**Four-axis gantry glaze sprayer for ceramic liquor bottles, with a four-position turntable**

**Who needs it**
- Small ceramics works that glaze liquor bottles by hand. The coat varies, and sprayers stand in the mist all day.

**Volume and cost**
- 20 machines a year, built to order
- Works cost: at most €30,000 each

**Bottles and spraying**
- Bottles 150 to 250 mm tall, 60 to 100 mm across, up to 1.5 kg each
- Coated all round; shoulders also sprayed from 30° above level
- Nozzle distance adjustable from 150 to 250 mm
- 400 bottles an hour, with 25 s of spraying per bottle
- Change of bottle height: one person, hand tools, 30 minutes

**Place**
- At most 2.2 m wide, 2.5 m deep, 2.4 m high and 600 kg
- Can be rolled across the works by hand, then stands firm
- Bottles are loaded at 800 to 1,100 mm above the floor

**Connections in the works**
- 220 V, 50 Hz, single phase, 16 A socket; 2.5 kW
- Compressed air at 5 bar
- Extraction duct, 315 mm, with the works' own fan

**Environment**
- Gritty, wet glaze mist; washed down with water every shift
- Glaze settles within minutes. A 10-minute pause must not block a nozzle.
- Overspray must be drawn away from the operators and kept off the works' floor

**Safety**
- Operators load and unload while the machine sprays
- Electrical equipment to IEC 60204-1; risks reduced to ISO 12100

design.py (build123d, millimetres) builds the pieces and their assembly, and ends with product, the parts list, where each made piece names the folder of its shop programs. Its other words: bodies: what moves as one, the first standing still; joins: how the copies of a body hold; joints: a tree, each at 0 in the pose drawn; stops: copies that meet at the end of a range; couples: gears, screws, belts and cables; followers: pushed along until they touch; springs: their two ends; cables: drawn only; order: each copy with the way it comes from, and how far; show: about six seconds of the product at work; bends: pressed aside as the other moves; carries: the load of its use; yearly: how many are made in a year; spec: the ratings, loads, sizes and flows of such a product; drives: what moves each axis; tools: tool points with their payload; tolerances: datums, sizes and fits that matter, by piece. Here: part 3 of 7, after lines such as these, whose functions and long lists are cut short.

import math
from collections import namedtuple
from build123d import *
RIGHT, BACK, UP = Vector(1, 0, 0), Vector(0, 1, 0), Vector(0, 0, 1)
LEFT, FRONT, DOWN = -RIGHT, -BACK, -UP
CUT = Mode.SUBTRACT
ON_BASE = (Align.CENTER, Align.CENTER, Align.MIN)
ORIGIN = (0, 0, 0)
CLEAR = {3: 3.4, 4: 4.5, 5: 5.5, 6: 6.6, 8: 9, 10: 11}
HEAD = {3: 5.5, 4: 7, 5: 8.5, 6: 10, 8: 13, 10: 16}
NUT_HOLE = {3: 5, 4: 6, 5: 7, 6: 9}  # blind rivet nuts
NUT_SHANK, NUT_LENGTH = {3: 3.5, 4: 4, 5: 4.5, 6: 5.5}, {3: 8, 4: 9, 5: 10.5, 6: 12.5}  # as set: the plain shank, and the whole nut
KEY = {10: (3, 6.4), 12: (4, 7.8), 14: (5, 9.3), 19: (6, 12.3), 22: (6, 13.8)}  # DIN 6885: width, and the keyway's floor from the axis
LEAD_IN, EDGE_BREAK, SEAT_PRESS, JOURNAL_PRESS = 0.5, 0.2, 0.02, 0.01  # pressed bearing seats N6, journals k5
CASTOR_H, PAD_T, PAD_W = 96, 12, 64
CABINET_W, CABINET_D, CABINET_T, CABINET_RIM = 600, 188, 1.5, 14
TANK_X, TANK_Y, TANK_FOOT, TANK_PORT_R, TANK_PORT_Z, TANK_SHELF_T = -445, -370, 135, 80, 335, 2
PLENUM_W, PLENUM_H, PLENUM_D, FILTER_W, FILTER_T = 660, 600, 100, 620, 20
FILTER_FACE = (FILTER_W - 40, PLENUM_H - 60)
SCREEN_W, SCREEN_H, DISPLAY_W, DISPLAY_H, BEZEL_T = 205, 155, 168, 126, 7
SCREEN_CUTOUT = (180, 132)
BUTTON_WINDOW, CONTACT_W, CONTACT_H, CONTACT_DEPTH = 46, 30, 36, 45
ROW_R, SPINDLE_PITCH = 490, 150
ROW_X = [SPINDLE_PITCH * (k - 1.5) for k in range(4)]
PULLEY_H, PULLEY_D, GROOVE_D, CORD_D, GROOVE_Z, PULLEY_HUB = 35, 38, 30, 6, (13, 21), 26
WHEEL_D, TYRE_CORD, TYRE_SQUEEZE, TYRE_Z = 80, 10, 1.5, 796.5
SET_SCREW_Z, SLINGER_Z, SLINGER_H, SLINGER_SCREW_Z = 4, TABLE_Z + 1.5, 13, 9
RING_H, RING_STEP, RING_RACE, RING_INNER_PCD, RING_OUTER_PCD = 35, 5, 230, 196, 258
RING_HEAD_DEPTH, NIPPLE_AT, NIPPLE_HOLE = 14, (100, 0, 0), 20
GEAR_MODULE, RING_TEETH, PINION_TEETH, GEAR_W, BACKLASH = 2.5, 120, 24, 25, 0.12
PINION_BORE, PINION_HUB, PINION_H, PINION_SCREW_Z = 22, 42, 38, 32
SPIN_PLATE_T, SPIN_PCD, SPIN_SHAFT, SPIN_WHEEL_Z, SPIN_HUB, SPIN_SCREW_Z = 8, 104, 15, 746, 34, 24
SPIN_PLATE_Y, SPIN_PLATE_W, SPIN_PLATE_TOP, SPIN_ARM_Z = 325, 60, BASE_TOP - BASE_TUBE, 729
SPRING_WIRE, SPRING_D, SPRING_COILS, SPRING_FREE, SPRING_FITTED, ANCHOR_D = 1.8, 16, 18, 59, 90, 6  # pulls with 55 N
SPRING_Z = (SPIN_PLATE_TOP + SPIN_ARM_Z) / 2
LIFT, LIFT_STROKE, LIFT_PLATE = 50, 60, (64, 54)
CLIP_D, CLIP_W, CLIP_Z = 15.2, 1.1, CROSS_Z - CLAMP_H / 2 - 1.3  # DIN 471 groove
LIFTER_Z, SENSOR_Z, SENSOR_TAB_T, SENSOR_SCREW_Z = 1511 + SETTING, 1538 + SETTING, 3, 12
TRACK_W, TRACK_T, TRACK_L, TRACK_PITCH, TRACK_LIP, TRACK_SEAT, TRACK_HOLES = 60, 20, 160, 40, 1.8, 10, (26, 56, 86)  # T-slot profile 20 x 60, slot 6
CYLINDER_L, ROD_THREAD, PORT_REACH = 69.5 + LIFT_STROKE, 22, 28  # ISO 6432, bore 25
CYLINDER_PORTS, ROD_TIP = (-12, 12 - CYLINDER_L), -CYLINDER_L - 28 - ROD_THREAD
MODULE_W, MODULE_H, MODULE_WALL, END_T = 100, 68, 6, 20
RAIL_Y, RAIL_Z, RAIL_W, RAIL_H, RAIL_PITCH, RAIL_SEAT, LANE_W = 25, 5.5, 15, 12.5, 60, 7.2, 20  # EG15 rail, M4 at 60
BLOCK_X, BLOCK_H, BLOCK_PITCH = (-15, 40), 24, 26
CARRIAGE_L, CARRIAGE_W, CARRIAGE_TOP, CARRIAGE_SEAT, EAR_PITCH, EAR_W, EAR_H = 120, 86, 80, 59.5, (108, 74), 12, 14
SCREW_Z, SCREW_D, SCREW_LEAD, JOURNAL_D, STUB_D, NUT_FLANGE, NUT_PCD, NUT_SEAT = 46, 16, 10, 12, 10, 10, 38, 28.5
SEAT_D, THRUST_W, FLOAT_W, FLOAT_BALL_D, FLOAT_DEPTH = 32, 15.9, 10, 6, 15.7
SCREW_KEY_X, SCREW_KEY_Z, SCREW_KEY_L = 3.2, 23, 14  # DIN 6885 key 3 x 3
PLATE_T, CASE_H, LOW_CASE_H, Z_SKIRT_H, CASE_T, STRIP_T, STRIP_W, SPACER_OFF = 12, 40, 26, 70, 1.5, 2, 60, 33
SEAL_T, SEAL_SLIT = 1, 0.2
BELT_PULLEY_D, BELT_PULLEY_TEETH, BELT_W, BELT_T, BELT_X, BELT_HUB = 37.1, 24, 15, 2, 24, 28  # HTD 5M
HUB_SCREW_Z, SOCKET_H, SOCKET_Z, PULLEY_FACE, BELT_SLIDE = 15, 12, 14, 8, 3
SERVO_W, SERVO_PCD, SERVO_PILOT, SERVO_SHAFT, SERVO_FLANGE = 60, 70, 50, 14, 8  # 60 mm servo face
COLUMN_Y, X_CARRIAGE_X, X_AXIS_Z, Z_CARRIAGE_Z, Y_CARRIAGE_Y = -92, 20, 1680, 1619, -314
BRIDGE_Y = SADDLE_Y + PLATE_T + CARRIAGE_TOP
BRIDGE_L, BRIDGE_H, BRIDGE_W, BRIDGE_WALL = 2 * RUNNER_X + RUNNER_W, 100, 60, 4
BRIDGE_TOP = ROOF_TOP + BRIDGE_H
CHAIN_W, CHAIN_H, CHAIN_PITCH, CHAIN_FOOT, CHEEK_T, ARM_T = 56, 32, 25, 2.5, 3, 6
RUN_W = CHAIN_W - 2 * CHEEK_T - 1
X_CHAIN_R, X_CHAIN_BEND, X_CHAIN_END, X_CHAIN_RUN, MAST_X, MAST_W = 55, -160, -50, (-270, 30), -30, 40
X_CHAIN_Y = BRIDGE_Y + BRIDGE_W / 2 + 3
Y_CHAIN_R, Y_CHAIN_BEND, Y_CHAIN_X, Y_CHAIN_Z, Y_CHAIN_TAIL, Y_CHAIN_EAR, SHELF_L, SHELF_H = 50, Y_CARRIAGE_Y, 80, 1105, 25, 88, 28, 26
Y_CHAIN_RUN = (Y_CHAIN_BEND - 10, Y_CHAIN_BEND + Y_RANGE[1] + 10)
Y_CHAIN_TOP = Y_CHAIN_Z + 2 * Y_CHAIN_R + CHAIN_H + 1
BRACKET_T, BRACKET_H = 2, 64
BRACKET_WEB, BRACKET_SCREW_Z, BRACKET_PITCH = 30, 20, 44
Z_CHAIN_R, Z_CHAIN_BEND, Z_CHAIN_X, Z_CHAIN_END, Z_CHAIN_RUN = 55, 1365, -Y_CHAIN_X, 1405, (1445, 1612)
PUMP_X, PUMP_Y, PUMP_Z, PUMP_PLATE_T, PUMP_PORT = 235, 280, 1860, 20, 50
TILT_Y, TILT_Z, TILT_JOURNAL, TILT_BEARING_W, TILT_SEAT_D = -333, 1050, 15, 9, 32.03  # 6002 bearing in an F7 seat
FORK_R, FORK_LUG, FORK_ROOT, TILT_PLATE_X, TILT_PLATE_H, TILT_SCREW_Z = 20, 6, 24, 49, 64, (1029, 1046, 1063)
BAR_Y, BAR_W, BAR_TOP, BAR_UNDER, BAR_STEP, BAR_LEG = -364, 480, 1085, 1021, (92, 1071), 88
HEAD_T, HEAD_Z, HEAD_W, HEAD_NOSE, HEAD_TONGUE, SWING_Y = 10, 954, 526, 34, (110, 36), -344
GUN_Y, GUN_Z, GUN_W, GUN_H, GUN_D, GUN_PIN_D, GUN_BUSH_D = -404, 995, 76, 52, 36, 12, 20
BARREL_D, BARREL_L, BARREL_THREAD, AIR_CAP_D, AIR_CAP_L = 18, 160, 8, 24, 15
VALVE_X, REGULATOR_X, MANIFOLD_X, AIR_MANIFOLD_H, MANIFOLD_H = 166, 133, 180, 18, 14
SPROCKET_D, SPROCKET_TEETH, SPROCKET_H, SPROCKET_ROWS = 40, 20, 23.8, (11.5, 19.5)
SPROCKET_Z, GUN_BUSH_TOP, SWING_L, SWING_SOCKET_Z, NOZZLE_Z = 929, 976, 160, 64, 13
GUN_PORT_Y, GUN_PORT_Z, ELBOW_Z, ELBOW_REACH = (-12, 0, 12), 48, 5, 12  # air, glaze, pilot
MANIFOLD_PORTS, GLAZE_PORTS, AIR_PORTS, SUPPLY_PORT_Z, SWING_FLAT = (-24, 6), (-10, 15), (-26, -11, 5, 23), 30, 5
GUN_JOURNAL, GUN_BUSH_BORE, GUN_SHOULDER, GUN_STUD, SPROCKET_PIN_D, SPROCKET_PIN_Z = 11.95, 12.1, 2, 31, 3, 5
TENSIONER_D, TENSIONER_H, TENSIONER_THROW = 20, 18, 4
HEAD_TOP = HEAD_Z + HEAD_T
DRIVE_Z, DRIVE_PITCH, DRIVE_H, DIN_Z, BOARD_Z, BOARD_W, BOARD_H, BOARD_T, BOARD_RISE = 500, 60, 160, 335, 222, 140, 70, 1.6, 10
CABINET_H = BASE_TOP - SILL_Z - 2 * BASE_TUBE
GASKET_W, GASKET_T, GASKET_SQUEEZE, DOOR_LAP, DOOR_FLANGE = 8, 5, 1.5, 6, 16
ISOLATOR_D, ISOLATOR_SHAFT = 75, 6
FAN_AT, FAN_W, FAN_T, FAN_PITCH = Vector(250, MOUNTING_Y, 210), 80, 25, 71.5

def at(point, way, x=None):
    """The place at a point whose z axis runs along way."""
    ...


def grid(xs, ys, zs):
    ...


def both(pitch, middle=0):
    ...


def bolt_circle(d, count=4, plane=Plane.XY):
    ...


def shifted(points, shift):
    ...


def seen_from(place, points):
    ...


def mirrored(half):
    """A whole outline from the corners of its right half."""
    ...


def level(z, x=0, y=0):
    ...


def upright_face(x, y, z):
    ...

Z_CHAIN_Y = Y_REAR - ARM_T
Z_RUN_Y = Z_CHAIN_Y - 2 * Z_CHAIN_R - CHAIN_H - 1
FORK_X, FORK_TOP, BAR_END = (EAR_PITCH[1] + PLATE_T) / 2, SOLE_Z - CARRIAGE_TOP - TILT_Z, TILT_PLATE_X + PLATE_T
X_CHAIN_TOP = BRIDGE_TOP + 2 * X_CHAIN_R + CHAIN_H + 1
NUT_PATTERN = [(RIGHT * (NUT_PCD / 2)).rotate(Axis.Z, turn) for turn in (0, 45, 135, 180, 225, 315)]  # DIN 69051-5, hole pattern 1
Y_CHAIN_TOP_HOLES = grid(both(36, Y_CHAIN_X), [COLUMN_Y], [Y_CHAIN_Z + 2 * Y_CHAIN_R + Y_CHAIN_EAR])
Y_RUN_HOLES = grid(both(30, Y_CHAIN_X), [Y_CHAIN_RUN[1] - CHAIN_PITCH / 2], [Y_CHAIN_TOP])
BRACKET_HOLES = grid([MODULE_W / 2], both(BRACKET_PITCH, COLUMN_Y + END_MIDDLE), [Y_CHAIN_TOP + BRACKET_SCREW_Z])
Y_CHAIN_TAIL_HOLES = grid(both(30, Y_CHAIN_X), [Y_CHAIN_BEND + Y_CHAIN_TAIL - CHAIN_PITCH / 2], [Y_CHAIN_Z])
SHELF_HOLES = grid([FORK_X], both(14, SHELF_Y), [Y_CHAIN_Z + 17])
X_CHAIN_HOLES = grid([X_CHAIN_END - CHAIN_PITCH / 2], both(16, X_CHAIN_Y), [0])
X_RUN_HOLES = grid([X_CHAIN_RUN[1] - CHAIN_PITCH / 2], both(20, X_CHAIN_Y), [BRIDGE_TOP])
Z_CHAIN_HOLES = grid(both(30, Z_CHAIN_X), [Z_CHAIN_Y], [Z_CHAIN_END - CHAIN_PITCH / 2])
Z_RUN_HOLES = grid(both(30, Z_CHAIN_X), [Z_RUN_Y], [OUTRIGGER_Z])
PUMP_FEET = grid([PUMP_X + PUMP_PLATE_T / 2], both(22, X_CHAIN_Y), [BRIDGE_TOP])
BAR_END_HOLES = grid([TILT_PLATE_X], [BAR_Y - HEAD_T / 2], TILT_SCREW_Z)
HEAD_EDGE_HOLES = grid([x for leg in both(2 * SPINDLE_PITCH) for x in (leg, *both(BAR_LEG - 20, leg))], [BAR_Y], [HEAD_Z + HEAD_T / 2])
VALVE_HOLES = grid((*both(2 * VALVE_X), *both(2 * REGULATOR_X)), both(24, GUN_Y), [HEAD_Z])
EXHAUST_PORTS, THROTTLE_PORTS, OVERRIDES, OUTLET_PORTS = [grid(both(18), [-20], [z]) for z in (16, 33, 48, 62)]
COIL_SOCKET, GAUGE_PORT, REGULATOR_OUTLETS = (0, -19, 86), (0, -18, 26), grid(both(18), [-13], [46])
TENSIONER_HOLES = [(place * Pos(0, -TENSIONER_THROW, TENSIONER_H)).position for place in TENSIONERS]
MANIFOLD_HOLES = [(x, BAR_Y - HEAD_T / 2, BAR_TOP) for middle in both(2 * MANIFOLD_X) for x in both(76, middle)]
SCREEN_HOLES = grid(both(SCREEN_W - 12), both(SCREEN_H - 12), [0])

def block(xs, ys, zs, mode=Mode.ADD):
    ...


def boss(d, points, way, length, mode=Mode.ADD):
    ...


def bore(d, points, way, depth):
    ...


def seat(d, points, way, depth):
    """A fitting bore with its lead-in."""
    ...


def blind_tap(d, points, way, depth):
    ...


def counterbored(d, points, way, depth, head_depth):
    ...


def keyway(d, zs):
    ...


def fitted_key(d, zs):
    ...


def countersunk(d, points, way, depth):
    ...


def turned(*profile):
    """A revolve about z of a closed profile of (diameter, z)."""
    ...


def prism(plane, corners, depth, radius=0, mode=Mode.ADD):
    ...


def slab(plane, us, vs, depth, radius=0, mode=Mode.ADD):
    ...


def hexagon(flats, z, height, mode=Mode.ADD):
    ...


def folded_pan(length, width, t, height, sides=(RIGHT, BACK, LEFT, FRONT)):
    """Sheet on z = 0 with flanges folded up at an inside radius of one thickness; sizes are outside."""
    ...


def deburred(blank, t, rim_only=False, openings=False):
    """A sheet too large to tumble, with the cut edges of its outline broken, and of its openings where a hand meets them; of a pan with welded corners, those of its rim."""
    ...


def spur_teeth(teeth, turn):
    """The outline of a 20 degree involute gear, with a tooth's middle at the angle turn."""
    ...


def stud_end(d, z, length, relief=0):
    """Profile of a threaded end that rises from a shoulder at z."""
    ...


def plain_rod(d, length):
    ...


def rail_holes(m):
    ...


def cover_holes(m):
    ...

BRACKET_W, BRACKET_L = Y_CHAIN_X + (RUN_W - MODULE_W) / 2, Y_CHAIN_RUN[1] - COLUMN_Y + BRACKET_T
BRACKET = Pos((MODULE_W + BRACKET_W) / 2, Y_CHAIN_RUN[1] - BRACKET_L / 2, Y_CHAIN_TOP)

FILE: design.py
def make_chain_bracket_blank():  # reaches back from the hanger and the column to the fixed end of the Y carrier; behind its front flange
    with BuildPart() as bracket:
        folded_pan(BRACKET_W, BRACKET_L, BRACKET_T, BRACKET_H, (FRONT, LEFT))
        block((-BRACKET_W / 2, BRACKET_T - BRACKET_W / 2), both(BRACKET_L), (BRACKET_WEB, BRACKET_H), CUT)
        bore(NUT_HOLE[4], seen_from(BRACKET, Y_RUN_HOLES), UP, BRACKET_T)
        bore(CLEAR[4], seen_from(BRACKET, Y_CHAIN_TOP_HOLES), FRONT, BRACKET_T)
        bore(CLEAR[4], seen_from(BRACKET, BRACKET_HOLES), RIGHT, BRACKET_T)
    return bracket.part


def make_chain_bracket():
    return deburred(make_chain_bracket_blank(), BRACKET_T)


def make_pump_bracket():
    near, far, half = BRIDGE_Y + BRIDGE_WALL, BRIDGE_Y + BRIDGE_W, SERVO_W / 2 + 10
    with BuildPart() as bracket:
        prism(Plane.YZ.offset(PUMP_X), [(near, BRIDGE_TOP), (far, BRIDGE_TOP), (PUMP_Y + half, PUMP_Z - half), (PUMP_Y + half, PUMP_Z + half), (PUMP_Y - half, PUMP_Z + half), (PUMP_Y - half, PUMP_Z - 20), (near, BRIDGE_TOP + 30)], PUMP_PLATE_T, 4)
        bore(SERVO_PILOT + 0.4, [(PUMP_X, PUMP_Y, PUMP_Z)], RIGHT, PUMP_PLATE_T)
        bore(5, bolt_circle(SERVO_PCD, 4, upright_face(PUMP_X, PUMP_Y, PUMP_Z)), RIGHT, PUMP_PLATE_T)
        blind_tap(6, PUMP_FEET, UP, 14)
    return bracket.part


# ---------------------------------------------------------------- tilt unit and head

TILT = Pos(0, TILT_Y, TILT_Z)


def make_tilt_fork_blank():
    front, rear = both(CARRIAGE_L, Y_CARRIAGE_Y - TILT_Y)
    lug, root = FORK_TOP - FORK_LUG, FORK_TOP - FORK_ROOT
    with BuildPart() as fork:
        with BuildSketch(Plane.YZ) as outline:
            Polygon((FORK_R, 0), (FORK_R, root), (rear - 14, lug), (rear, lug), (rear, FORK_TOP), (front, FORK_TOP), (front, lug), (-FORK_R, lug), (-FORK_R, 0), align=None)
            fillet([v for v in outline.vertices() if abs(abs(v.X) - FORK_R) < 0.1 and v.Y > 0.1], 6)
            Circle(FORK_R)
        extrude(amount=PLATE_T / 2, both=True)
        for side in (LEFT, RIGHT):
            seat(SERVO_SHAFT, [side * (PLATE_T / 2)], -side, PLATE_T)
        bore(6, [DOWN * FORK_R], UP, FORK_R)
        bore(CLEAR[5], grid([0], both(EAR_PITCH[0], Y_CARRIAGE_Y - TILT_Y), [FORK_TOP]), DOWN, FORK_LUG)
        bore(4, seen_from(TILT * Pos(EAR_PITCH[1] / 2, 0), SHELF_HOLES), LEFT, PLATE_T)
    return fork.part


def make_tilt_fork():  # one hangs from each ear of the Y carriage: the left holds the reducer's shaft by its key, the right the tilt pin
    width, floor = KEY[SERVO_SHAFT]
    with BuildPart() as fork:
        add(make_tilt_fork_blank())
        block(both(PLATE_T), (0, floor), both(width), CUT)  # DIN 6885 keyway
    return fork.part


def make_tilt_pin():
    shank, journal, collar = SERVO_SHAFT - 0.03, TILT_JOURNAL + JOURNAL_PRESS, TILT_PLATE_X - FORK_X
    top = collar + TILT_BEARING_W
    with BuildPart() as pin:
        turned((0, -PLATE_T), (shank - 1, -PLATE_T), (shank, LEAD_IN - PLATE_T), (shank, 0), (19, 0), (19, collar), (journal, collar), (journal, top), (journal - 1, top + LEAD_IN), (0, top + LEAD_IN))
    return pin.part


BAR_FACE = BAR_Y - HEAD_T - TILT_Y


def make_tilt_plate():  # carries the tilt drive, which turns with the head about its own output shaft
    with BuildPart() as plate:
        slab(Plane.YZ.offset(TILT_PLATE_X), (BAR_FACE, SERVO_W / 2 + 2), both(TILT_PLATE_H), PLATE_T, 4)
        bore(SERVO_PILOT + 0.4, [RIGHT * TILT_PLATE_X], RIGHT, PLATE_T)
        bore(CLEAR[5], bolt_circle(SERVO_PCD, 4, upright_face(TILT_PLATE_X, 0, 0)) + seen_from(TILT, BAR_END_HOLES), RIGHT, PLATE_T)
    return plate.part


def make_tilt_arm():
    half = [(BAR_FACE, TILT_PLATE_H / 2), (0, TILT_PLATE_H / 2), (22, 12)]
    with BuildPart() as arm:
        prism(Plane.YZ.offset(TILT_PLATE_X), [(y, -z) for y, z in half] + half[::-1], PLATE_T, 4)
        seat(TILT_SEAT_D, [RIGHT * TILT_PLATE_X], RIGHT, TILT_BEARING_W)
        bore(25, [RIGHT * TILT_PLATE_X], RIGHT, PLATE_T)
        bore(CLEAR[5], seen_from(TILT, BAR_END_HOLES), RIGHT, PLATE_T)
    return arm.part


def make_gun_bar():  # the barrels swing under its two arms
    inner, outer = both(BAR_LEG, SPINDLE_PITCH)
    with BuildPart() as bar:
        prism(Plane.XZ.offset(-BAR_Y), [(inner, HEAD_Z - 3), (outer, HEAD_Z - 3), (outer, BAR_UNDER), (BAR_W / 2, BAR_UNDER), (BAR_W / 2, BAR_TOP), (BAR_STEP[0], BAR_TOP), BAR_STEP, (BAR_END, BAR_STEP[1]),
                                        (BAR_END, BAR_UNDER), (inner, BAR_UNDER)], HEAD_T, 3)
        slab(Plane.XZ.offset(-BAR_Y), both(BAR_LEG - 34, SPINDLE_PITCH), both(26, HEAD_TOP + SUPPLY_PORT_Z + 4), HEAD_T, 5, CUT)  # for the valves' hoses and leads
        bore(CLEAR[5], HEAD_EDGE_HOLES[3:], FRONT, HEAD_T)
        blind_tap(5, shifted(BAR_END_HOLES, RIGHT * PLATE_T), RIGHT, 15)
        blind_tap(4, MANIFOLD_HOLES[2:], DOWN, 10)
    return bar.part


def make_left_gun_bar():
    with BuildPart() as bar:
        add(mirror(make_gun_bar(), Plane.YZ, mode=Mode.PRIVATE))
    return bar.part


def make_head_plate_blank():
    half = [(HEAD_W / 2, GUN_Y - HEAD_NOSE), (HEAD_W / 2, BAR_Y - HEAD_T), (HEAD_TONGUE[0] / 2, BAR_Y - HEAD_T), (HEAD_TONGUE[0] / 2, SWING_Y + HEAD_TONGUE[1])]
    with BuildPart() as plate:
        prism(level(HEAD_Z), mirrored(half), HEAD_T, 16)
        seat(GUN_BUSH_D, grid(ROW_X, [GUN_Y], [HEAD_TOP]), DOWN, HEAD_T)
        bore(40.4, [(0, SWING_Y, HEAD_Z)], UP, HEAD_T)
        countersunk(5, bolt_circle(SERVO_PCD, 4, level(HEAD_Z, 0, SWING_Y)), UP, HEAD_T)
        countersunk(5, VALVE_HOLES, UP, HEAD_T)
        bore(5, TENSIONER_HOLES, UP, HEAD_T)
        blind_tap(5, shifted(HEAD_EDGE_HOLES, FRONT * HEAD_T), FRONT, 12)
    return plate.part


def make_head_plate():
    return deburred(make_head_plate_blank(), HEAD_T)


def make_gun_bush():  # captive between its flange and the sprocket; pressed in, its bore closes by 0.08 and leaves the pin 0.07
    foot, top, shank = -HEAD_T - 1, GUN_BUSH_TOP - HEAD_TOP, GUN_BUSH_D + 0.08
    with BuildPart() as bush:
        turned((GUN_BUSH_BORE, foot), (shank - 1, foot), (shank, foot + 1), (shank, 0), (44, 0), (44, 4), (42, 5), (22, 5), (22, top), (GUN_BUSH_BORE + 1, top), (GUN_BUSH_BORE, top - LEAD_IN))
    return bush.part


def make_gun_pin():  # the gun is aimed on its stud, and locked by a nut
    foot = SPROCKET_Z - GUN_BUSH_TOP
    with BuildPart() as pin:
        turned((0, foot), (GUN_JOURNAL - 1, foot), (GUN_JOURNAL, foot + LEAD_IN), (GUN_JOURNAL, 0), (16, 0), (16, GUN_SHOULDER), *stud_end(10, GUN_SHOULDER, GUN_STUD, 3))
        bore(SPROCKET_PIN_D, [(-GUN_PIN_D / 2, 0, foot + SPROCKET_PIN_Z)], RIGHT, GUN_PIN_D)
    return pin.part


def make_chain_tensioner():  # an eccentric inside the chain: turned and clamped, it pushes one strand out by up to 8
    with BuildPart() as eccentric:
        plain_rod(TENSIONER_D, TENSIONER_H)
        bore(CLEAR[5], [(0, -TENSIONER_THROW, 0)], UP, TENSIONER_H)
    return eccentric.part


# ---------------------------------------------------------------- standard parts

def make_cap_screw(d, length):
    with BuildPart() as screw:
        turned((0, -length), (0.8 * d, -length), (d, 0.1 * d - length), (d, 0), (HEAD[d], 0), (HEAD[d], d), (0, d))
        hexagon({3: 2.5, 4: 3, 5: 4, 6: 5, 8: 6}[d], 0.45 * d, d, CUT)
    return screw.part


def make_button_screw(d, length):
    with BuildPart() as screw:
        turned((0, -length), (0.8 * d, -length), (d, 0.1 * d - length), (d, 0), (1.9 * d, 0), (1.9 * d, 0.1 * d), (1.6 * d, 0.33 * d), (0.9 * d, 0.55 * d), (0, 0.55 * d))
        hexagon({3: 2, 4: 2.5, 5: 3, 6: 4}[d], 0.2 * d, d, CUT)
    return screw.part


def make_sunk_screw(d, length):
    with BuildPart() as screw:
        turned((0, -length), (0.8 * d, -length), (d, 0.1 * d - length), (d, -0.62 * d), (2.24 * d, 0), (0, 0))
        hexagon({5: 3, 6: 4}[d], -0.4 * d, d, CUT)
    return screw.part


def make_set_screw(d, length):
    with BuildPart() as screw:
        turned((0, -length), (0.75 * d, -length), (d, 0.125 * d - length), (d, 0), (0, 0))
        hexagon(d / 2, -0.4 * d, d, CUT)
    return screw.part


def make_thumb_screw():
    with BuildPart() as screw:
        turned((0, -12), (4, -12), (4, 0), (8, 0), (8, 6), (16, 6), (16, 9.5), (0, 9.5))
    return screw.part


def make_nut(d, flats, height):
    with BuildPart() as nut:
        hexagon(flats, 0, height)
        bore(d, [ORIGIN], UP, height)
    return nut.part


def make_spring_pin(d, length):  # its coils are drawn as one wall
    with BuildPart() as pin:
        Cylinder(d / 2, length, align=ON_BASE)
        chamfer(pin.edges().filter_by(GeomType.CIRCLE), 0.4)
        bore(0.6 * d, [ORIGIN], UP, length)
    return pin.part


def make_pillar(d, height, stud):
    with BuildPart() as pillar:
        hexagon(HEAD[d], 0, height)
        boss(d, [ORIGIN], DOWN, stud)
        bore(d, [(0, 0, height)], DOWN, 2 * d)
    return pillar.part


def make_bearing(inside, outside, width):
    """Inner and outer ring of a sealed bearing."""
    race, lip = inside + 0.32 * (outside - inside), outside - 0.25 * (outside - inside)
    with BuildPart() as inner:
        turned((inside, 0), (race, 0), (race, width), (inside, width))
    with BuildPart() as outer:
        turned((race + 0.1, 0.3), (lip, 0.3), (lip, 0), (outside, 0), (outside, width), (lip, width), (lip, width - 0.3), (race + 0.1, width - 0.3))
    return inner.part, outer.part


def make_floating_bearing():  # its outer ring slides in the seat and is located by the row of balls alone, which is drawn as a ring
    inner_ring, outer_ring = make_bearing(JOURNAL_D, SEAT_D, FLOAT_W)
    with BuildPart() as inner:
        add(inner_ring)
        with Locations(UP * (FLOAT_W / 2)):
            Torus((JOURNAL_D + SEAT_D) / 4, FLOAT_BALL_D / 2 + 0.05, mode=CUT)
    with BuildPart() as outer:
        add(outer_ring)
        with Locations(UP * (FLOAT_W / 2)):
            Torus((JOURNAL_D + SEAT_D) / 4, FLOAT_BALL_D / 2)
    return inner.part, outer.part


def make_ring(inside, outside, width):
    with BuildPart() as ring:
        turned((inside, 0), (outside, 0), (outside, width), (inside, width))
    return ring.part


def make_rivet_nut(d):  # without the bulge that it forms behind the wall
    with BuildPart() as nut:
        add(make_ring(d, NUT_HOLE[d], NUT_LENGTH[d]))
        bore(NUT_HOLE[d] - 1, [ORIGIN], UP, NUT_SHANK[d])
    return nut.part


def make_track():
    """Its slots face -y from y = 0; the hollows and the unused slots are left out"""
    with BuildPart() as track:
        slab(Plane.XY, both(TRACK_W), (0, TRACK_T), TRACK_L, 1.5)
        for x in both(TRACK_PITCH):
            block(both(6.2, x), (0, TRACK_LIP), (0, TRACK_L), CUT)
            block(both(12, x), (TRACK_LIP, 6), (0, TRACK_L), CUT)
        counterbored(5, grid([0], [0], TRACK_HOLES), BACK, TRACK_T, TRACK_T - TRACK_SEAT)
    return track.part


def make_slot_nut():
    """The track's face is at z = 0."""
    with BuildPart() as nut:
        block(both(11.5), both(12), (TRACK_LIP, 5))
        block(both(6), both(12), (0.5, TRACK_LIP))
        bore(5, [ORIGIN], UP, 5)
    return nut.part


def make_spring_anchor():
    hook = SPRING_Z - SPIN_PLATE_TOP
    with BuildPart() as anchor:
        turned((0, -7), (ANCHOR_D, -7), (ANCHOR_D, hook - 2), (4, hook - 1), (4, hook + 1), (ANCHOR_D, hook + 2), (ANCHOR_D, hook + 9), (0, hook + 9))
        hexagon(10, 0, 5)
    return anchor.part


def make_grease_nipple():  # DIN 71412
    with BuildPart() as nipple:
        turned((0, -5), (6, -5), (6, 3), (4.5, 5), (6.5, 7.5), (4, 10.5), (0, 10.5))
        hexagon(7, 0, 3)
    return nipple.part


def make_circlip():
    with BuildPart() as clip:
        add(make_ring(CLIP_D, 19.6, 1))
        block(both(2), (0, 10), (0, 1), CUT)
    return clip.part


def make_gland():
    with BuildPart() as gland:
        turned((0, -8), (16, -8), (16, 0), (15, 0), (15, 5.5), (21, 5.5), (21, 19), (15, 25), (0, 25))
        hexagon(19, 0, 3.5)
        bore(10, [(0, 0, -8)], UP, 33)
    return gland.part


def make_ring_lug():
    with BuildPart() as lug:
        slab(Plane.XY, both(8), (-4, 16), 0.8, 3)
        boss(5, [(0, 8, 2.7)], BACK, 9)
        bore(4.3, [ORIGIN], UP, 0.8)
    return lug.part


def make_slot_seal(m):  # a rubber strip under the cover closes the channel; the lips of its two slits curl up only where the carriage's ears pass
    ear, zs = (m.drive.inverse() * m.carriage).position.X, (MODULE_H, MODULE_H + SEAL_T)
    with BuildPart() as seal:
        slab(level(MODULE_H), (0.5 - m.length, -0.5), both(MODULE_W - 1), SEAL_T, 2)
        for y in both(EAR_PITCH[1]):
            block((END_T / 2 - m.length, -END_T / 2), both(SEAL_SLIT, y), zs, CUT)
            block(both(CARRIAGE_L + 1, ear), both(EAR_W + 0.2, y), zs, CUT)  # the curled lips are left off
        bore(CLEAR[3], cover_holes(m), UP, SEAL_T)
    return seal.part


def make_door_gasket():
    with BuildPart() as gasket:
        with BuildSketch():
            Rectangle(CABINET_W + 5, CABINET_H + 5)
            Rectangle(CABINET_W + 5 - 2 * GASKET_W, CABINET_H + 5 - 2 * GASKET_W, mode=CUT)
        extrude(amount=GASKET_T)
    return gasket.part


def make_grommet(hole, wall):
    with BuildPart() as grommet:
        turned((hole - 3, 1.5), (hole + 2, 1.5), (hole + 2, 0), (hole, 0), (hole, -wall), (hole + 1.2, -wall), (hole - 1, -wall - 2), (hole - 3, -wall - 2))
    return grommet.part


def make_tyre():
    with BuildPart() as tyre:
        Torus((WHEEL_D - TYRE_CORD) / 2, TYRE_CORD / 2)
    return tyre.part


# ---------------------------------------------------------------- bought drive parts

def make_guide_rail(m):
    with BuildPart() as rail:
        prism(Plane.YZ.offset(END_T + 2), [(-7.5, 0), (7.5, 0), (7.5, 4), (5.5, 6), (7.5, 9), (7.5, RAIL_H), (-7.5, RAIL_H), (-7.5, 9), (-5.5, 6), (-7.5, 4)], m.length - 2 * END_T - 4)
        counterbored(4, grid(rail_holes(m), [0], [RAIL_H]), DOWN, RAIL_H, RAIL_H - RAIL_SEAT)
    return rail.part


def make_rail_block():
    with BuildPart() as slider:
        block(both(40), both(34), (4.5, BLOCK_H - 1))
        block(both(24), both(34), (4.5, BLOCK_H))
        prism(Plane.YZ.offset(-20), [(-7.55, 4), (7.55, 4), (5.55, 6), (7.55, 9), (7.55, RAIL_H + 0.05), (-7.55, RAIL_H + 0.05), (-7.55, 9), (-5.55, 6)], 40, mode=CUT)
        bore(4, grid([0], both(BLOCK_PITCH), [BLOCK_H]), DOWN, 6.5)
    return slider.part


def make_ball_screw(m):
    idle, shoulder, tip = FLOAT_DEPTH - m.length, BELT_X - 10, BELT_X + PULLEY_FACE - 0.5
    with BuildPart() as screw:
        turned((0, idle - 11), (JOURNAL_D - 1, idle - 11), (JOURNAL_D, idle - 10.5), (JOURNAL_D, idle), (SCREW_D, idle), (SCREW_D, -THRUST_W), (JOURNAL_D, -THRUST_W),
               (JOURNAL_D, shoulder), (STUB_D, shoulder), (STUB_D, tip - LEAD_IN), (STUB_D - 1, tip), (0, tip))
        block((SCREW_KEY_X, STUB_D), both(KEY[STUB_D][0]), both(SCREW_KEY_L, SCREW_KEY_Z), CUT)
        bore(4, [(0, 0, tip)], DOWN, 10)
    return screw.part


def make_parallel_key():
    width = KEY[STUB_D][0]
    with BuildPart() as key:
        block((0, width), both(width), both(SCREW_KEY_L))
    return key.part


def make_ball_nut():
    with BuildPart() as nut:
        turned((SCREW_D + 0.1, -NUT_FLANGE), (48, -NUT_FLANGE), (48, 0), (28, 0), (28, 37), (SCREW_D + 0.1, 37))
        block(both(50), both(40), (-NUT_FLANGE, 37), Mode.INTERSECT)
        bore(CLEAR[5], NUT_PATTERN, DOWN, NUT_FLANGE)
    return nut.part

def make_servo(length, width=SERVO_W, pcd=SERVO_PCD, pilot=SERVO_PILOT, shaft=SERVO_SHAFT):
    """Stator with encoder cap and the socket of its one cable, and the rotor; the face is at z = 0 and the shaft points up."""
    core = 0.55 * width
    with BuildPart() as stator:
        slab(level(-SERVO_FLANGE), both(width), both(width), SERVO_FLANGE, 3)
        for size, low, high in ((width, 28 - length, -SERVO_FLANGE), (width - 3, -length, 28 - length)):
            with BuildSketch(level(low)) as section:
                Rectangle(size, size)
                chamfer(section.vertices(), width / 4 - 8)
                with Locations(*bolt_circle(pcd)):
                    Circle(6, mode=CUT)
            extrude(amount=high - low)
        boss(pilot, [ORIGIN], UP, 3)
        block((width / 2 - 2, width / 2 + SOCKET_H), both(20), both(20, SOCKET_Z - length))
        bore(CLEAR[5], bolt_circle(pcd), DOWN, SERVO_FLANGE)
        bore(shaft + 0.1, [(0, 0, 3)], DOWN, length - 10)
        bore(core + 1, [(0, 0, -19.9)], DOWN, 60.2)
    with BuildPart() as rotor:
        turned((0, 15 - length), (shaft, 15 - length), (shaft, -80), (core, -80), (core, -20), (shaft, -20), (shaft, 29.5), (shaft - 1, 30), (0, 30))
        block((-shaft, 0.5 - shaft / 2), both(shaft), (4, 30), CUT)
        fitted_key(shaft, (8, 28))
    return stator.part, rotor.part


def make_reducer(length, width=SERVO_W, pcd=SERVO_PCD, pilot=SERVO_PILOT, shaft=SERVO_SHAFT, thread=5, motor=(SERVO_PCD, SERVO_PILOT, SERVO_SHAFT)):
    """Case, planet carrier with output shaft, and sun with its hub; the output face is at z = 0."""
    middle, reach = -length / 2, 50 if shaft == PINION_BORE else 30
    with BuildPart() as case:
        boss(width - 1, [ORIGIN], DOWN, length)
        slab(level(-16), both(width), both(width), 16, 4)
        slab(level(-length), both(width), both(width), 26, 4)
        boss(pilot, [ORIGIN], UP, 3)
        bore(thread, bolt_circle(pcd), DOWN, 14)
        bore(5, bolt_circle(motor[0], 4, level(-length)), UP, 12)
        bore(motor[1] + 0.05, [(0, 0, -length)], UP, 4)
        bore(shaft + 0.1, [(0, 0, 3)], DOWN, 20)
        bore(30.6, [(0, 0, -length)], UP, length / 2)
        bore(8, [(-width / 2, 0, HUB_SCREW_Z - length)], RIGHT, width / 2)
        bore(0.7 * width + 1, [(0, 0, -15.9)], DOWN, -middle - 15.8)
    with BuildPart() as carrier:
        turned((0, middle), (0.7 * width, middle), (0.7 * width, -16), (shaft - 0.03, -16), (shaft - 0.03, reach - LEAD_IN), (shaft - 1, reach), (0, reach))
        fitted_key(shaft, (reach / 4, reach - 2))
    with BuildPart() as sun:
        turned((motor[2], 6 - length), (30, 6 - length), (30, middle - 0.1), (0, middle - 0.1), (0, 31 - length), (motor[2], 31 - length))
        bore(4, [(-15, 0, HUB_SCREW_Z - length)], RIGHT, 15)
        keyway(motor[2], (6 - length, 31 - length))
    return case.part, carrier.part, sun.part


def pulley_teeth(low, high):
    """The belt runs at z = 0."""
    with BuildSketch(level(low)) as outline:
        Circle(BELT_PULLEY_D / 2)
        with PolarLocations(BELT_PULLEY_D / 2 - 0.6, BELT_PULLEY_TEETH, 7.5):
            Circle(1.5, mode=CUT)
    extrude(outline.sketch, high - low)


def make_motor_pulley():  # its flanges guide the belt; the other pulley has none, and slides into the belt
    with BuildPart() as pulley:
        pulley_teeth(-8.5, 8.5)
        boss(43, [(0, 0, -10), (0, 0, 8.5)], UP, 1.5)
        boss(BELT_HUB, [(0, 0, 10)], UP, 10)
        bore(SERVO_SHAFT + 0.02, [(0, 0, -10)], UP, 30)
        keyway(SERVO_SHAFT, (-10, 20))
        bore(4, [(-BELT_HUB / 2, 0, HUB_SCREW_Z)], RIGHT, BELT_HUB / 2)
    return pulley.part


def make_driven_pulley():
    with BuildPart() as pulley:
        pulley_teeth(-10, PULLEY_FACE)
        bore(STUB_D + 0.02, [(0, 0, -10)], UP, 10 + PULLEY_FACE)
        keyway(STUB_D, (-10, PULLEY_FACE))
    return pulley.part


def make_timing_belt(centres):
    with BuildPart() as belt:
        with BuildSketch():
            with Locations((centres / 2, 0)):
                SlotCenterToCenter(centres, BELT_PULLEY_D + 2 * BELT_T)
                SlotCenterToCenter(centres, BELT_PULLEY_D, mode=CUT)
        extrude(amount=BELT_W / 2, both=True)
    return belt.part


def make_round_belt():
    radius = (GROOVE_D + CORD_D) / 2
    with BuildPart() as belt:
        boss(CORD_D, grid([0], both(2 * radius), [0]), RIGHT, SPINDLE_PITCH)
        for x, y in ((0, radius), (SPINDLE_PITCH, -radius)):
            with BuildSketch(upright_face(x, y, 0)):
                Circle(CORD_D / 2)
            revolve(axis=Axis((x, 0, 0), UP), revolution_arc=180)
    return belt.part


def make_sprocket(pinned):
    with BuildPart() as sprocket:
        boss(PULLEY_HUB, [ORIGIN], UP, SPROCKET_H)
        with BuildSketch(*[level(z) for z in SPROCKET_ROWS]):
            Circle(SPROCKET_D / 2)
            with PolarLocations(SPROCKET_D / 2 - 0.8, SPROCKET_TEETH, 9):
                Circle(2.1, mode=CUT)
        extrude(amount=1.3, both=True)
        bore(GUN_PIN_D, [ORIGIN], UP, SPROCKET_H)
        if pinned:
            bore(SPROCKET_PIN_D, [(-PULLEY_HUB / 2, 0, SPROCKET_PIN_Z)], RIGHT, PULLEY_HUB)
        else:
            bore(4, [(-PULLEY_HUB / 2, 0, SET_SCREW_Z)], RIGHT, PULLEY_HUB / 2)
            keyway(GUN_PIN_D, (0, SPROCKET_H))
    return sprocket.part


def make_roller_chain(centres):  # links round the sprockets
    with BuildPart() as chain:
        with BuildSketch():
            with Locations((centres / 2, 0)):
                SlotCenterToCenter(centres, SPROCKET_D + 8)
                SlotCenterToCenter(centres, SPROCKET_D, mode=CUT)
        extrude(amount=3.2, both=True)
        with Locations((centres / 2, 0, 0)), GridLocations(6, 0, round(centres / 6) - 3, 1):
            Box(3, SPROCKET_D + 10, 3, mode=CUT)
    return chain.part


def make_slewing_ring():
    with BuildPart() as inner:
        turned((170, 0), (RING_RACE - 0.2, 0), (RING_RACE - 0.2, 14.1), (RING_RACE + 11.6, 20), (RING_RACE - 0.2, 25.9), (RING_RACE - 0.2, RING_H), (170, RING_H))
        counterbored(8, bolt_circle(RING_INNER_PCD, 8, level(RING_H)), DOWN, RING_H, RING_HEAD_DEPTH)
        bore(6, [NIPPLE_AT], UP, 8)
    with BuildPart() as outer:
        extrude(Pos(0, 0, RING_STEP) * spur_teeth(RING_TEETH, 180 / RING_TEETH), GEAR_W, dir=UP)
        boss(284, [(0, 0, RING_STEP)], UP, RING_H)
        with BuildSketch(Plane.XZ):
            Polygon((0, 0), (RING_RACE / 2, 0), (RING_RACE / 2, 14.1), (RING_RACE / 2 + 5.9, 20), (RING_RACE / 2, 25.9), (RING_RACE / 2, 50), (0, 50), align=None)
        revolve(axis=Axis.Z, mode=CUT)
        bore(8, bolt_circle(RING_OUTER_PCD, 8, level(RING_STEP + RING_H)), DOWN, 18)
    return inner.part, outer.part


def make_spin_motor():
    with BuildPart() as case:
        slab(level(-10), both(90), both(90), 10, 5)
        turned((0, -10), (88, -10), (88, -65), (84, -65), (84, -190), (76, -198), (0, -198))
        block((38, 66), both(50), (-150, -95))
        bore(CLEAR[6], bolt_circle(SPIN_PCD), DOWN, 10)
        bore(SPIN_SHAFT + 0.1, [ORIGIN], DOWN, 20)
        bore(50.2, [(0, 0, -19.9)], DOWN, 15.2)
    with BuildPart() as shaft:
        turned((0, -35), (50, -35), (50, -20), (SPIN_SHAFT - 0.02, -20), (SPIN_SHAFT - 0.02, 44.5), (SPIN_SHAFT - 1, 45), (0, 45))
        block((-SPIN_SHAFT, 0.5 - SPIN_SHAFT / 2), both(SPIN_SHAFT), (18, 45), CUT)
    return case.part, shaft.part


def make_swing_motor():
    with BuildPart() as case:
        slab(Plane.XY, both(SERVO_W), both(SERVO_W), 40, 3)
        slab(level(40), both(SERVO_W - 3), both(SERVO_W - 3), 96, 6)
        slab(level(136), both(SERVO_W - 2), both(SERVO_W - 2), SWING_L - 136, 4)
        block(both(20), (SERVO_W / 2 - 2, SERVO_W / 2 + 14), both(14, SWING_SOCKET_Z))
        boss(40, [ORIGIN], DOWN, 3)
        bore(5, bolt_circle(SERVO_PCD), UP, 12)
        bore(GUN_PIN_D + 0.1, [(0, 0, -3)], UP, 20)
        bore(36.2, [(0, 0, 14.9)], UP, 15.2)
    with BuildPart() as shaft:
        turned((0, -35), (GUN_PIN_D - 1, -35), (GUN_PIN_D - 0.1, -34.5), (GUN_PIN_D - 0.1, 15), (36, 15), (36, 30), (0, 30))
        block((-GUN_PIN_D, -SWING_FLAT), both(GUN_PIN_D), (-35, -12), CUT)
        fitted_key(GUN_PIN_D, (-33, -13))
    return case.part, shaft.part


def make_pump():
    with BuildPart() as case:
        slab(Plane.XY, both(SERVO_W), both(SERVO_W), SERVO_FLANGE, 3)
        turned((0, -3), (SERVO_PILOT, -3), (SERVO_PILOT, 25), (80, 25), (80, 60), (0, 60))
        boss(14, grid([0], both(PUMP_PORT), [44]), RIGHT, PUMP_PORT)
        bore(11, bolt_circle(SERVO_PCD, 4, level(25)), UP, 35)
        bore(CLEAR[5], bolt_circle(SERVO_PCD), UP, SERVO_FLANGE)
        bore(24.1, [(0, 0, -3)], UP, 35)
        bore(36.2, [(0, 0, 31.9)], UP, 20.2)
    with BuildPart() as rotor:
        turned((0, -14), (24, -14), (24, 32), (36, 32), (36, 52), (0, 52))
        bore(SERVO_SHAFT, [(0, 0, -14)], UP, 25)
        keyway(SERVO_SHAFT, (-14, 11))
    return case.part, rotor.part


def make_air_cylinder():
    """Hung by its rear thread at z = 0, with the rod drawn in."""
    nose = -CYLINDER_L - 22
    with BuildPart() as barrel:
        turned((0, 20), (22, 20), (22, 0), (32, 0), (32, -20), (27, -20), (27, 20 - CYLINDER_L), (32, 20 - CYLINDER_L), (32, -CYLINDER_L), (22, -CYLINDER_L), (22, nose), (0, nose))
        boss(11, grid([0], [0], CYLINDER_PORTS), RIGHT, PORT_REACH)
        bore(25, [(0, 0, -16)], DOWN, LIFT_STROKE + 12)
        bore(10.1, [(0, 0, nose)], UP, 70)
    with BuildPart() as piston:
        turned((0, -16), (24.9, -16), (24.9, -28), (10, -28), (10, ROD_TIP), (0, ROD_TIP))
    return barrel.part, piston.part


def chain_links(places, width, bars=(DOWN, UP)):
    with Locations(*places):
        with Locations(*[side * (CHAIN_H / 2 - 1.5) for side in bars]):
            Box(14, width - CHEEK_T, 2)
        with Locations((0, 0, -2)):
            Box(4, width, 9, mode=CUT)


def chain_run(length, back, holes, foot=0):
    """The lying run of a cable chain, from x = 0. A chain of one width is drawn as a run and a wider loop that travels along it"""
    for y in both(RUN_W - CHEEK_T):
        block((0, length), both(CHEEK_T, y), (0, CHAIN_H))
    chain_links([Pos(x, 0, CHAIN_H / 2) for x in range(length - CHAIN_PITCH, 5, -CHAIN_PITCH)], RUN_W, [back])
    block((length - 20, length), both(RUN_W - CHEEK_T), (foot, foot + CHAIN_FOOT))
    bore(CLEAR[4], holes, -back, CHAIN_FOOT)


def chain_loop(radius, tail, lap, holes, foot=0):
    """The bend of a cable chain to the left of x = 0, with its moving end on z = 0."""
    middle, bends = radius + CHAIN_H / 2, round(math.pi * radius / CHAIN_PITCH)
    with BuildSketch(Plane.XZ.offset(-CHAIN_W / 2), Plane.XZ.offset(CHAIN_W / 2 - CHEEK_T)) as cheeks:
        with Locations((0, middle)):
            Circle(middle)
            Circle(middle - CHAIN_H, mode=CUT)
            Rectangle(middle, 2 * middle, align=(Align.MIN, Align.CENTER), mode=CUT)
        for length, z in ((tail, 0), (lap, 2 * radius)):
            with Locations((0, z)):
                Rectangle(length, CHAIN_H, align=(Align.MIN, Align.MIN))
    extrude(cheeks.sketch, CHEEK_T)
    straight = [Pos(x, 0, CHAIN_H / 2) for x in range(tail - CHAIN_PITCH, 5, -CHAIN_PITCH)]
    chain_links(straight + [Pos(0, 0, middle) * Rot(0, 170 * (k + 0.5) / bends, 0) * Pos(0, 0, -radius) for k in range(bends - 2)], CHAIN_W)
    block((tail - 20, tail), both(CHAIN_W - CHEEK_T), (foot, foot + CHAIN_FOOT))
    bore(CLEAR[4], holes, UP, CHAIN_H)


X_RUN, X_LOOP = Pos(X_CHAIN_RUN[0], X_CHAIN_Y, BRIDGE_TOP), at((X_CHAIN_BEND, X_CHAIN_Y, X_CHAIN_TOP), DOWN, RIGHT)
Z_RUN, Z_LOOP = at((Z_CHAIN_X, Z_RUN_Y, Z_CHAIN_RUN[0]), BACK, UP), at((Z_CHAIN_X, Z_CHAIN_Y, Z_CHAIN_BEND), FRONT, UP)
Y_RUN, Y_LOOP = at((Y_CHAIN_X, Y_CHAIN_RUN[0], Y_CHAIN_TOP - CHAIN_H), UP, BACK), at((Y_CHAIN_X, Y_CHAIN_BEND, Y_CHAIN_Z), UP, BACK)


def make_x_chain_run():
    with BuildPart() as chain:
        chain_run(X_CHAIN_RUN[1] - X_CHAIN_RUN[0], DOWN, seen_from(X_RUN, X_RUN_HOLES))
    return chain.part


def make_x_chain_loop():
    with BuildPart() as chain:
        chain_loop(X_CHAIN_R, X_CHAIN_END - X_CHAIN_BEND, 100, seen_from(X_LOOP, shifted(X_CHAIN_HOLES, UP * X_CHAIN_TOP)), CHAIN_H - CHAIN_FOOT)
    return chain.part


def make_z_chain_run():
    with BuildPart() as chain:
        chain_run(Z_CHAIN_RUN[1] - Z_CHAIN_RUN[0], DOWN, seen_from(Z_RUN, Z_RUN_HOLES))
    return chain.part


def make_z_chain_loop():
    with BuildPart() as chain:
        chain_loop(Z_CHAIN_R, Z_CHAIN_END - Z_CHAIN_BEND, 150, seen_from(Z_LOOP, Z_CHAIN_HOLES))
    return chain.part


def make_y_chain_run():
    with BuildPart() as chain:
        chain_run(Y_CHAIN_RUN[1] - Y_CHAIN_RUN[0], UP, seen_from(Y_RUN, Y_RUN_HOLES), CHAIN_H - CHAIN_FOOT)
    return chain.part


def make_y_chain_loop():
    with BuildPart() as chain:
        chain_loop(Y_CHAIN_R, Y_CHAIN_TAIL, 10, seen_from(Y_LOOP, Y_CHAIN_TAIL_HOLES))
    return chain.part


# ---------------------------------------------------------------- other bought parts

def make_buffer(length):
    with BuildPart() as buffer:
        turned((0, -8), (5, -8), (5, 0), (15, 0), (15, length - 1), (13, length), (0, length))
    return buffer.part


def make_home_switch():
    with BuildPart() as switch:
        turned((0, -MODULE_WALL), (8, -MODULE_WALL), (8, 18), (6, 22), (0, 22))
        hexagon(13, 0, 4)
    return switch.part


def make_castor():
    with BuildPart() as castor:
        turned((0, 8), (12, 8), (12, 0), (62, 0), (62, -16), (0, -16))
        prism(Plane.XZ.offset(-26), [(-44, -16), (30, -16), (52, -66), (40, -80), (-44, -70)], 52, 6)
        boss(62, [(28, -15, 34 - CASTOR_H)], BACK, 30)
        boss(20, [(-26, 0, -60)], DOWN, 30)
        boss(48, [(-26, 0, -CASTOR_H)], UP, 12)
    return castor.part


def make_knob():
    with BuildPart() as knob:
        Cylinder(12, 22, align=ON_BASE)
        fillet(knob.edges().sort_by(Axis.Z)[-1], 9)
        chamfer(knob.edges().sort_by(Axis.Z)[0], 3)
        bore(6, [ORIGIN], UP, 12)
    return knob.part


def make_clamp_lever():
    """The stud's tip is at z = 0."""
    with BuildPart() as lever:
        turned((0, 0), (6, 0), (8, 1), (8, 12), (14, 12), (16, 26), (0, 26))
        prism(Plane.XZ.offset(-4), [(-6, 16), (44, 24), (44, 30), (-6, 25)], 8, 2)
    return lever.part


GUN_PORTS, BARREL_SEAT, NEEDLE_SEAT = grid([0], GUN_PORT_Y, [GUN_PORT_Z]), (0, GUN_D / 2, NOZZLE_Z), (0, -GUN_D / 2, NOZZLE_Z)


def make_spray_gun():  # it sprays toward +y, into the hood
    half, waist = GUN_W / 2, 12
    with BuildPart() as gun:
        prism(Plane.XZ.offset(-GUN_D / 2), [(-half, -5), (-waist, -5), (2 - waist, 0), (waist - 2, 0), (waist, -5), (half, -5), (half, GUN_H - 5), (waist + 4, GUN_H - 5), (waist, GUN_H - 10), (-waist, GUN_H - 10), (-waist - 4, GUN_H - 5), (-half, GUN_H - 5)], GUN_D)
        fillet(gun.edges().filter_by(Axis.Z), 6)
        boss(10, shifted(GUN_PORTS, DOWN * 6), UP, 6)
        bore(6, GUN_PORTS, DOWN, 5)
        bore(10, [ORIGIN], UP, 16)
        bore(12, [BARREL_SEAT], FRONT, BARREL_THREAD + 1)
        bore(6, [NEEDLE_SEAT], BACK, 9)
    return gun.part


def make_gun_barrel():  # carries glaze, air and the needle out past the tilt drive to its air cap
    neck = BARREL_L - AIR_CAP_L
    with BuildPart() as barrel:
        turned((4, -BARREL_THREAD), (12, -BARREL_THREAD), (12, 0), (BARREL_D, 0), (BARREL_D, neck), (AIR_CAP_D, neck), (AIR_CAP_D, BARREL_L), (4, BARREL_L))
        boss(6, grid(both(AIR_CAP_D - 7), [0], [BARREL_L]), UP, 6)  # horns
        bore(6, [UP * BARREL_L], DOWN, 10)
    return barrel.part


def make_needle_screw():
    with BuildPart() as screw:
        turned((0, -8), (6, -8), (6, 0), (13, 0), (13, 4), (9, 4), (9, 6), (12, 6), (12, 11), (10, 12), (0, 12))
    return screw.part


def make_nozzle():
    with BuildPart() as nozzle:
        turned((3, -8), (6, -8), (6, 0), (9, 0), (9, 2), (3, 6), (1.5, 6), (1.5, 2), (3, 0))
    return nozzle.part


def make_gun_valve():
    with BuildPart() as valve:
        slab(Plane.XY, both(32), both(40), 72, 2)
        for x in both(16):
            slab(level(72), both(14, x), (-19, 10), 6, 2)
        slab(level(78), both(30), (-19, 10), 18, 2)  # the coils' common cap
        boss(11, [(0, 20, SUPPLY_PORT_Z)], BACK, 6)  # common supply port
        boss(8, OVERRIDES, FRONT, 5)  # manual overrides
        bore(5, grid([0], both(24), [0]), UP, 11)
        bore(5, EXHAUST_PORTS + THROTTLE_PORTS + OUTLET_PORTS, BACK, 5)
        bore(8, [COIL_SOCKET], BACK, 6)
    return valve.part


def make_silencer():
    with BuildPart() as silencer:
        turned((2, -4), (5, -4), (5, 0), (13, 0), (13, 7), (11, 10), (0, 10), (0, 6), (2, 6))
    return silencer.part


def make_throttle():
    with BuildPart() as throttle:
        turned((0, -4), (5, -4), (5, 7), (10, 7), (10, 11), (0, 11))
        hexagon(11, 0, 4)
    return throttle.part


def make_coil_plug():
    with BuildPart() as plug:
        turned((0, -5), (8, -5), (8, 0), (13, 0), (13, 6), (11, 6), (11, 12), (0, 12))
        boss(7, [(0, 0, 8)], RIGHT, ELBOW_REACH)
    return plug.part


def make_elbow_fitting(thread):
    with BuildPart() as fitting:
        turned((0, -4), (thread, -4), (thread, 0), (11, 0), (11, 10), (9, 11), (0, 11))
        boss(9, [UP * ELBOW_Z], RIGHT, ELBOW_REACH)
        bore(thread - 2.5, [(0, 0, -4)], UP, 11)
        bore(thread - 2.6, [UP * ELBOW_Z], RIGHT, ELBOW_REACH)
    return fitting.part


def make_straight_fitting():
    with BuildPart() as fitting:
        turned((3.5, -4), (6, -4), (6, 0), (9, 0), (9, 9), (7, 9), (7, 10), (10, 10), (10, ELBOW_REACH), (3.5, ELBOW_REACH))
    return fitting.part


def make_gauge():
    with BuildPart() as gauge:
        slab(Plane.XY, both(26), both(26), 11, 3)
        boss(10, [ORIGIN], DOWN, 6)
        bore(20, [(0, 0, 11)], DOWN, 2)
        prism(level(9), [(-1, -2), (1, -2), (0, 8)], 1)  # pointer
    return gauge.part


def make_regulator():
    with BuildPart() as regulator:
        slab(Plane.XY, both(28), both(36), 46, 2)
        turned((0, 46), (16, 46), (16, 68), (23, 68), (23, 86), (20, 88), (0, 88))
        boss(21, grid([0], [0], (49, 55, 61)), UP, 3)  # ribbed bonnet
        boss(13, [(0, 18, SUPPLY_PORT_Z)], BACK, 6)  # inlet
        bore(10, [GAUGE_PORT], BACK, 7)
        bore(6, REGULATOR_OUTLETS, DOWN, 5)
        bore(5, grid([0], both(24), [0]), UP, 11)
    return regulator.part


def manifold_block(height):
    """One gallery; the left copy lies upside down."""
    slab(level(-height / 2), both(88), both(16), height, 2)
    bore(CLEAR[4], grid(both(76), [0], [-height / 2]), UP, height)


def make_manifold():
    with BuildPart() as manifold:
        manifold_block(MANIFOLD_H)
        boss(11, grid(MANIFOLD_PORTS, [-8], [0]), FRONT, 6)
        boss(13, grid(GLAZE_PORTS, [8], [0]), BACK, 6)
    return manifold.part


def make_air_manifold():
    with BuildPart() as manifold:
        manifold_block(AIR_MANIFOLD_H)
        for x, d in zip(AIR_PORTS, (13, 11, 15, 17)):
            boss(d, [(x, 8, 0)], BACK, 6)
        bore(12, [(AIR_PORTS[3], 14, 0)], FRONT, 12)
    return manifold.part


def make_blanking_plug():
    with BuildPart() as plug:
        turned((0, -12), (11, -12), (12, -11), (12, 0), (15, 0), (15, 8), (0, 8))
    return plug.part


def make_table_sensor():
    """Its tab lies on the track at y = 0."""
    with BuildPart() as sensor:
        prism(Plane.XZ, [(-15, -34), (15, -34), (15, 3), (28, 3), (28, 21), (-28, 21), (-28, 3), (-15, 3)], SENSOR_TAB_T, 2)
        slab(level(-34), both(30), (-30 - SENSOR_TAB_T, -SENSOR_TAB_T), 34, 2)
        boss(8, grid(both(18), [-15 - SENSOR_TAB_T], [-34]), DOWN, 94)
        bore(CLEAR[5], grid(both(TRACK_PITCH), [0], [SENSOR_SCREW_Z]), FRONT, SENSOR_TAB_T)
    return sensor.part


def make_lifter_valve():
    with BuildPart() as valve:
        slab(level(-2), both(56), both(30), 2, 3)
        slab(level(-32), both(22), both(64), 30, 2)
        for y in both(94):
            slab(level(-34), both(20), both(30, y), 28, 2)
        bore(CLEAR[4], grid(both(44), [0], [0]), DOWN, 2)
    return valve.part


def make_touchscreen():
    with BuildPart() as case:
        slab(level(-BEZEL_T), both(SCREEN_W), both(SCREEN_H), BEZEL_T, 4)
        fillet(case.edges().group_by(Axis.Z)[0], 3)
        bore(3, grid([DISPLAY_W / 2 + 9], [DISPLAY_H / 2 + y for y in (-5, 1, 7)], [-BEZEL_T]), UP, 0.5)  # status lamps
        slab(Plane.XY, both(SCREEN_CUTOUT[0] - 1), both(SCREEN_CUTOUT[1] - 1), 34, 3)
        block(both(DISPLAY_W), both(DISPLAY_H), (-BEZEL_T, 2 - BEZEL_T), CUT)
        bore(3, SCREEN_HOLES, DOWN, 5.5)
    with BuildPart() as display:
        block(both(DISPLAY_W), both(DISPLAY_H), (0.5 - BEZEL_T, 2 - BEZEL_T))
    return case.part, display.part


def make_stop_button():
    with BuildPart() as button:
        turned((0, -18), (22, -18), (22, 0), (29, 0), (29, 8), (20, 8), (20, 15), (40, 15), (40, 28), (0, 28))
        fillet(button.edges().sort_by(Axis.Z)[-1], 8)
    return button.part


def make_start_button():
    with BuildPart() as button:
        turned((0, -18), (22, -18), (22, 0), (29, 0), (29, 8), (20, 8), (20, 11), (34, 11), (34, 19), (0, 19))
        fillet(button.edges().sort_by(Axis.Z)[-1], 6)
    return button.part


def make_contact_block():  # clips onto a button's barrel behind its nut
    with BuildPart() as contacts:
        slab(level(-CONTACT_DEPTH), both(CONTACT_W), both(CONTACT_H), CONTACT_DEPTH - 10, 3)
        bore(22, [(0, 0, -18)], UP, 8)
    return contacts.part


def make_isolator_handle():
    with BuildPart() as handle:
        slab(Plane.XY, both(64), both(64), 6, 6)
        boss(22, [ORIGIN], DOWN, 14)
        bore(14.1, [(0, 0, 6)], DOWN, 20)
    return handle.part


def make_isolator_knob():
    with BuildPart() as knob:
        turned((0, -16), (18, -16), (18, -14.1), (14, -14.1), (14, 6.1), (52, 6.1), (50, 18), (0, 18))
        slab(level(18), both(14), both(48), 18, 4)
        bore(8, [(-7, 12, 27)], RIGHT, 14)  # padlock eye
        block(both(ISOLATOR_SHAFT + 0.1), both(ISOLATOR_SHAFT + 0.1), (-16, 0), CUT)
    return knob.part


def make_signal_lamp():
    with BuildPart() as lamp:
        turned((0, -18), (22, -18), (22, 0), (36, 0), (36, 6), (30, 8), (30, 50), (22, 82), (0, 82))
        fillet(lamp.edges().sort_by(Axis.Z)[-1], 6)
    return lamp.part


def make_air_inlet():
    with BuildPart() as inlet:
        turned((12, -20), (22, -20), (22, 0), (20, 0), (20, 24), (12, 24))
        hexagon(27, 0, 7)
        bore(12, [ORIGIN], UP, 7)
    return inlet.part


def make_air_unit():
    with BuildPart() as unit:
        slab(Plane.XY, both(72), both(36), 2, 3)
        slab(level(2), both(46), both(70), 38, 4)
        boss(30, [(0, -35, 21)], FRONT, 14)
        bore(CLEAR[4], grid(both(60), [0], [0]), UP, 2)
    return unit.part


def make_mains_plug():
    with BuildPart() as plug:
        turned((0, 0), (22, 0), (48, 30), (52, 78), (44, 78), (44, 115), (38, 115), (38, 82), (0, 82))
        boss(5, bolt_circle(17, 3, level(82)), UP, 28)
    return plug.part


def make_tank():
    with BuildPart() as tank:
        turned((0, 0), (2 * TANK_FOOT + 24, 0), (2 * TANK_FOOT + 24, 4), (230, 4), (230, 290), (244, 290), (244, 304), (70, 320), (70, 400), (0, 400))
        boss(16, grid(both(2 * TANK_PORT_R), [0], [300]), UP, TANK_PORT_Z - 300)  # suction, and the stirrer's air
        boss(30, [(0, TANK_PORT_R, 300)], UP, TANK_PORT_Z - 300)  # return, through the back-pressure valve
        bore(226, [(0, 0, 6)], UP, 284)
        bore(HEAD[5] + 1, bolt_circle(2 * TANK_FOOT), UP, 4)
    return tank.part


def make_filter():
    with BuildPart() as cassette:
        block(both(FILTER_W), (-PLENUM_H / 2 - 10, PLENUM_H / 2), (0, FILTER_T))
        block(both(FILTER_W + 30), (PLENUM_H / 2, PLENUM_H / 2 + 15), (-10, FILTER_T))
        block(both(FILTER_FACE[0]), both(FILTER_FACE[1]), (FILTER_T - 4, FILTER_T), CUT)
    return cassette.part


def make_fan():
    with BuildPart() as fan:
        slab(Plane.XY, both(FAN_W), both(FAN_W), FAN_T, 4)
        bore(FAN_W - 4, [ORIGIN], UP, FAN_T)
        boss(32, [ORIGIN], UP, FAN_T)
        with Locations((0, 0, FAN_T / 2)), PolarLocations(27, 7):
            Box(24, 1.5, 18, rotation=(35, 0, 0))
        bore(CLEAR[4], grid(both(FAN_PITCH), both(FAN_PITCH), [0]), UP, FAN_T)
    return fan.part


def make_vent_filter():
    with BuildPart() as grille:
        slab(Plane.XY, both(FAN_W + 10), both(FAN_W + 10), 14, 4)
        for y in range(-25, 26, 10):
            block(both(60), both(6, y), (10, 14), CUT)
        bore(4, grid(both(FAN_PITCH), both(FAN_PITCH), [0]), UP, 10)
    return grille.part


def make_drive():
    with BuildPart() as drive:
        block(both(45), both(DRIVE_H + 28), (0, 2))
        slab(level(2), both(45), both(DRIVE_H), 128, 2)
        for y in (-50, 0, 50):
            block(both(16), both(34, y), (130, 138))
        bore(CLEAR[4], grid([0], both(DRIVE_H + 14), [0]), UP, 2)
    return drive.part


def make_din_rail():  # EN 60715, 35 x 7.5
    with BuildPart() as rail:
        prism(Plane.YZ.offset(-280), [(-13.5, 0), (13.5, 0), (13.5, 6.5), (17.5, 6.5), (17.5, 7.5), (12.5, 7.5), (12.5, 1), (-12.5, 1), (-12.5, 7.5), (-17.5, 7.5), (-17.5, 6.5), (-13.5, 6.5)], 560)
        bore(CLEAR[4], grid(both(540), [0], [0]), UP, 1)
    return rail.part
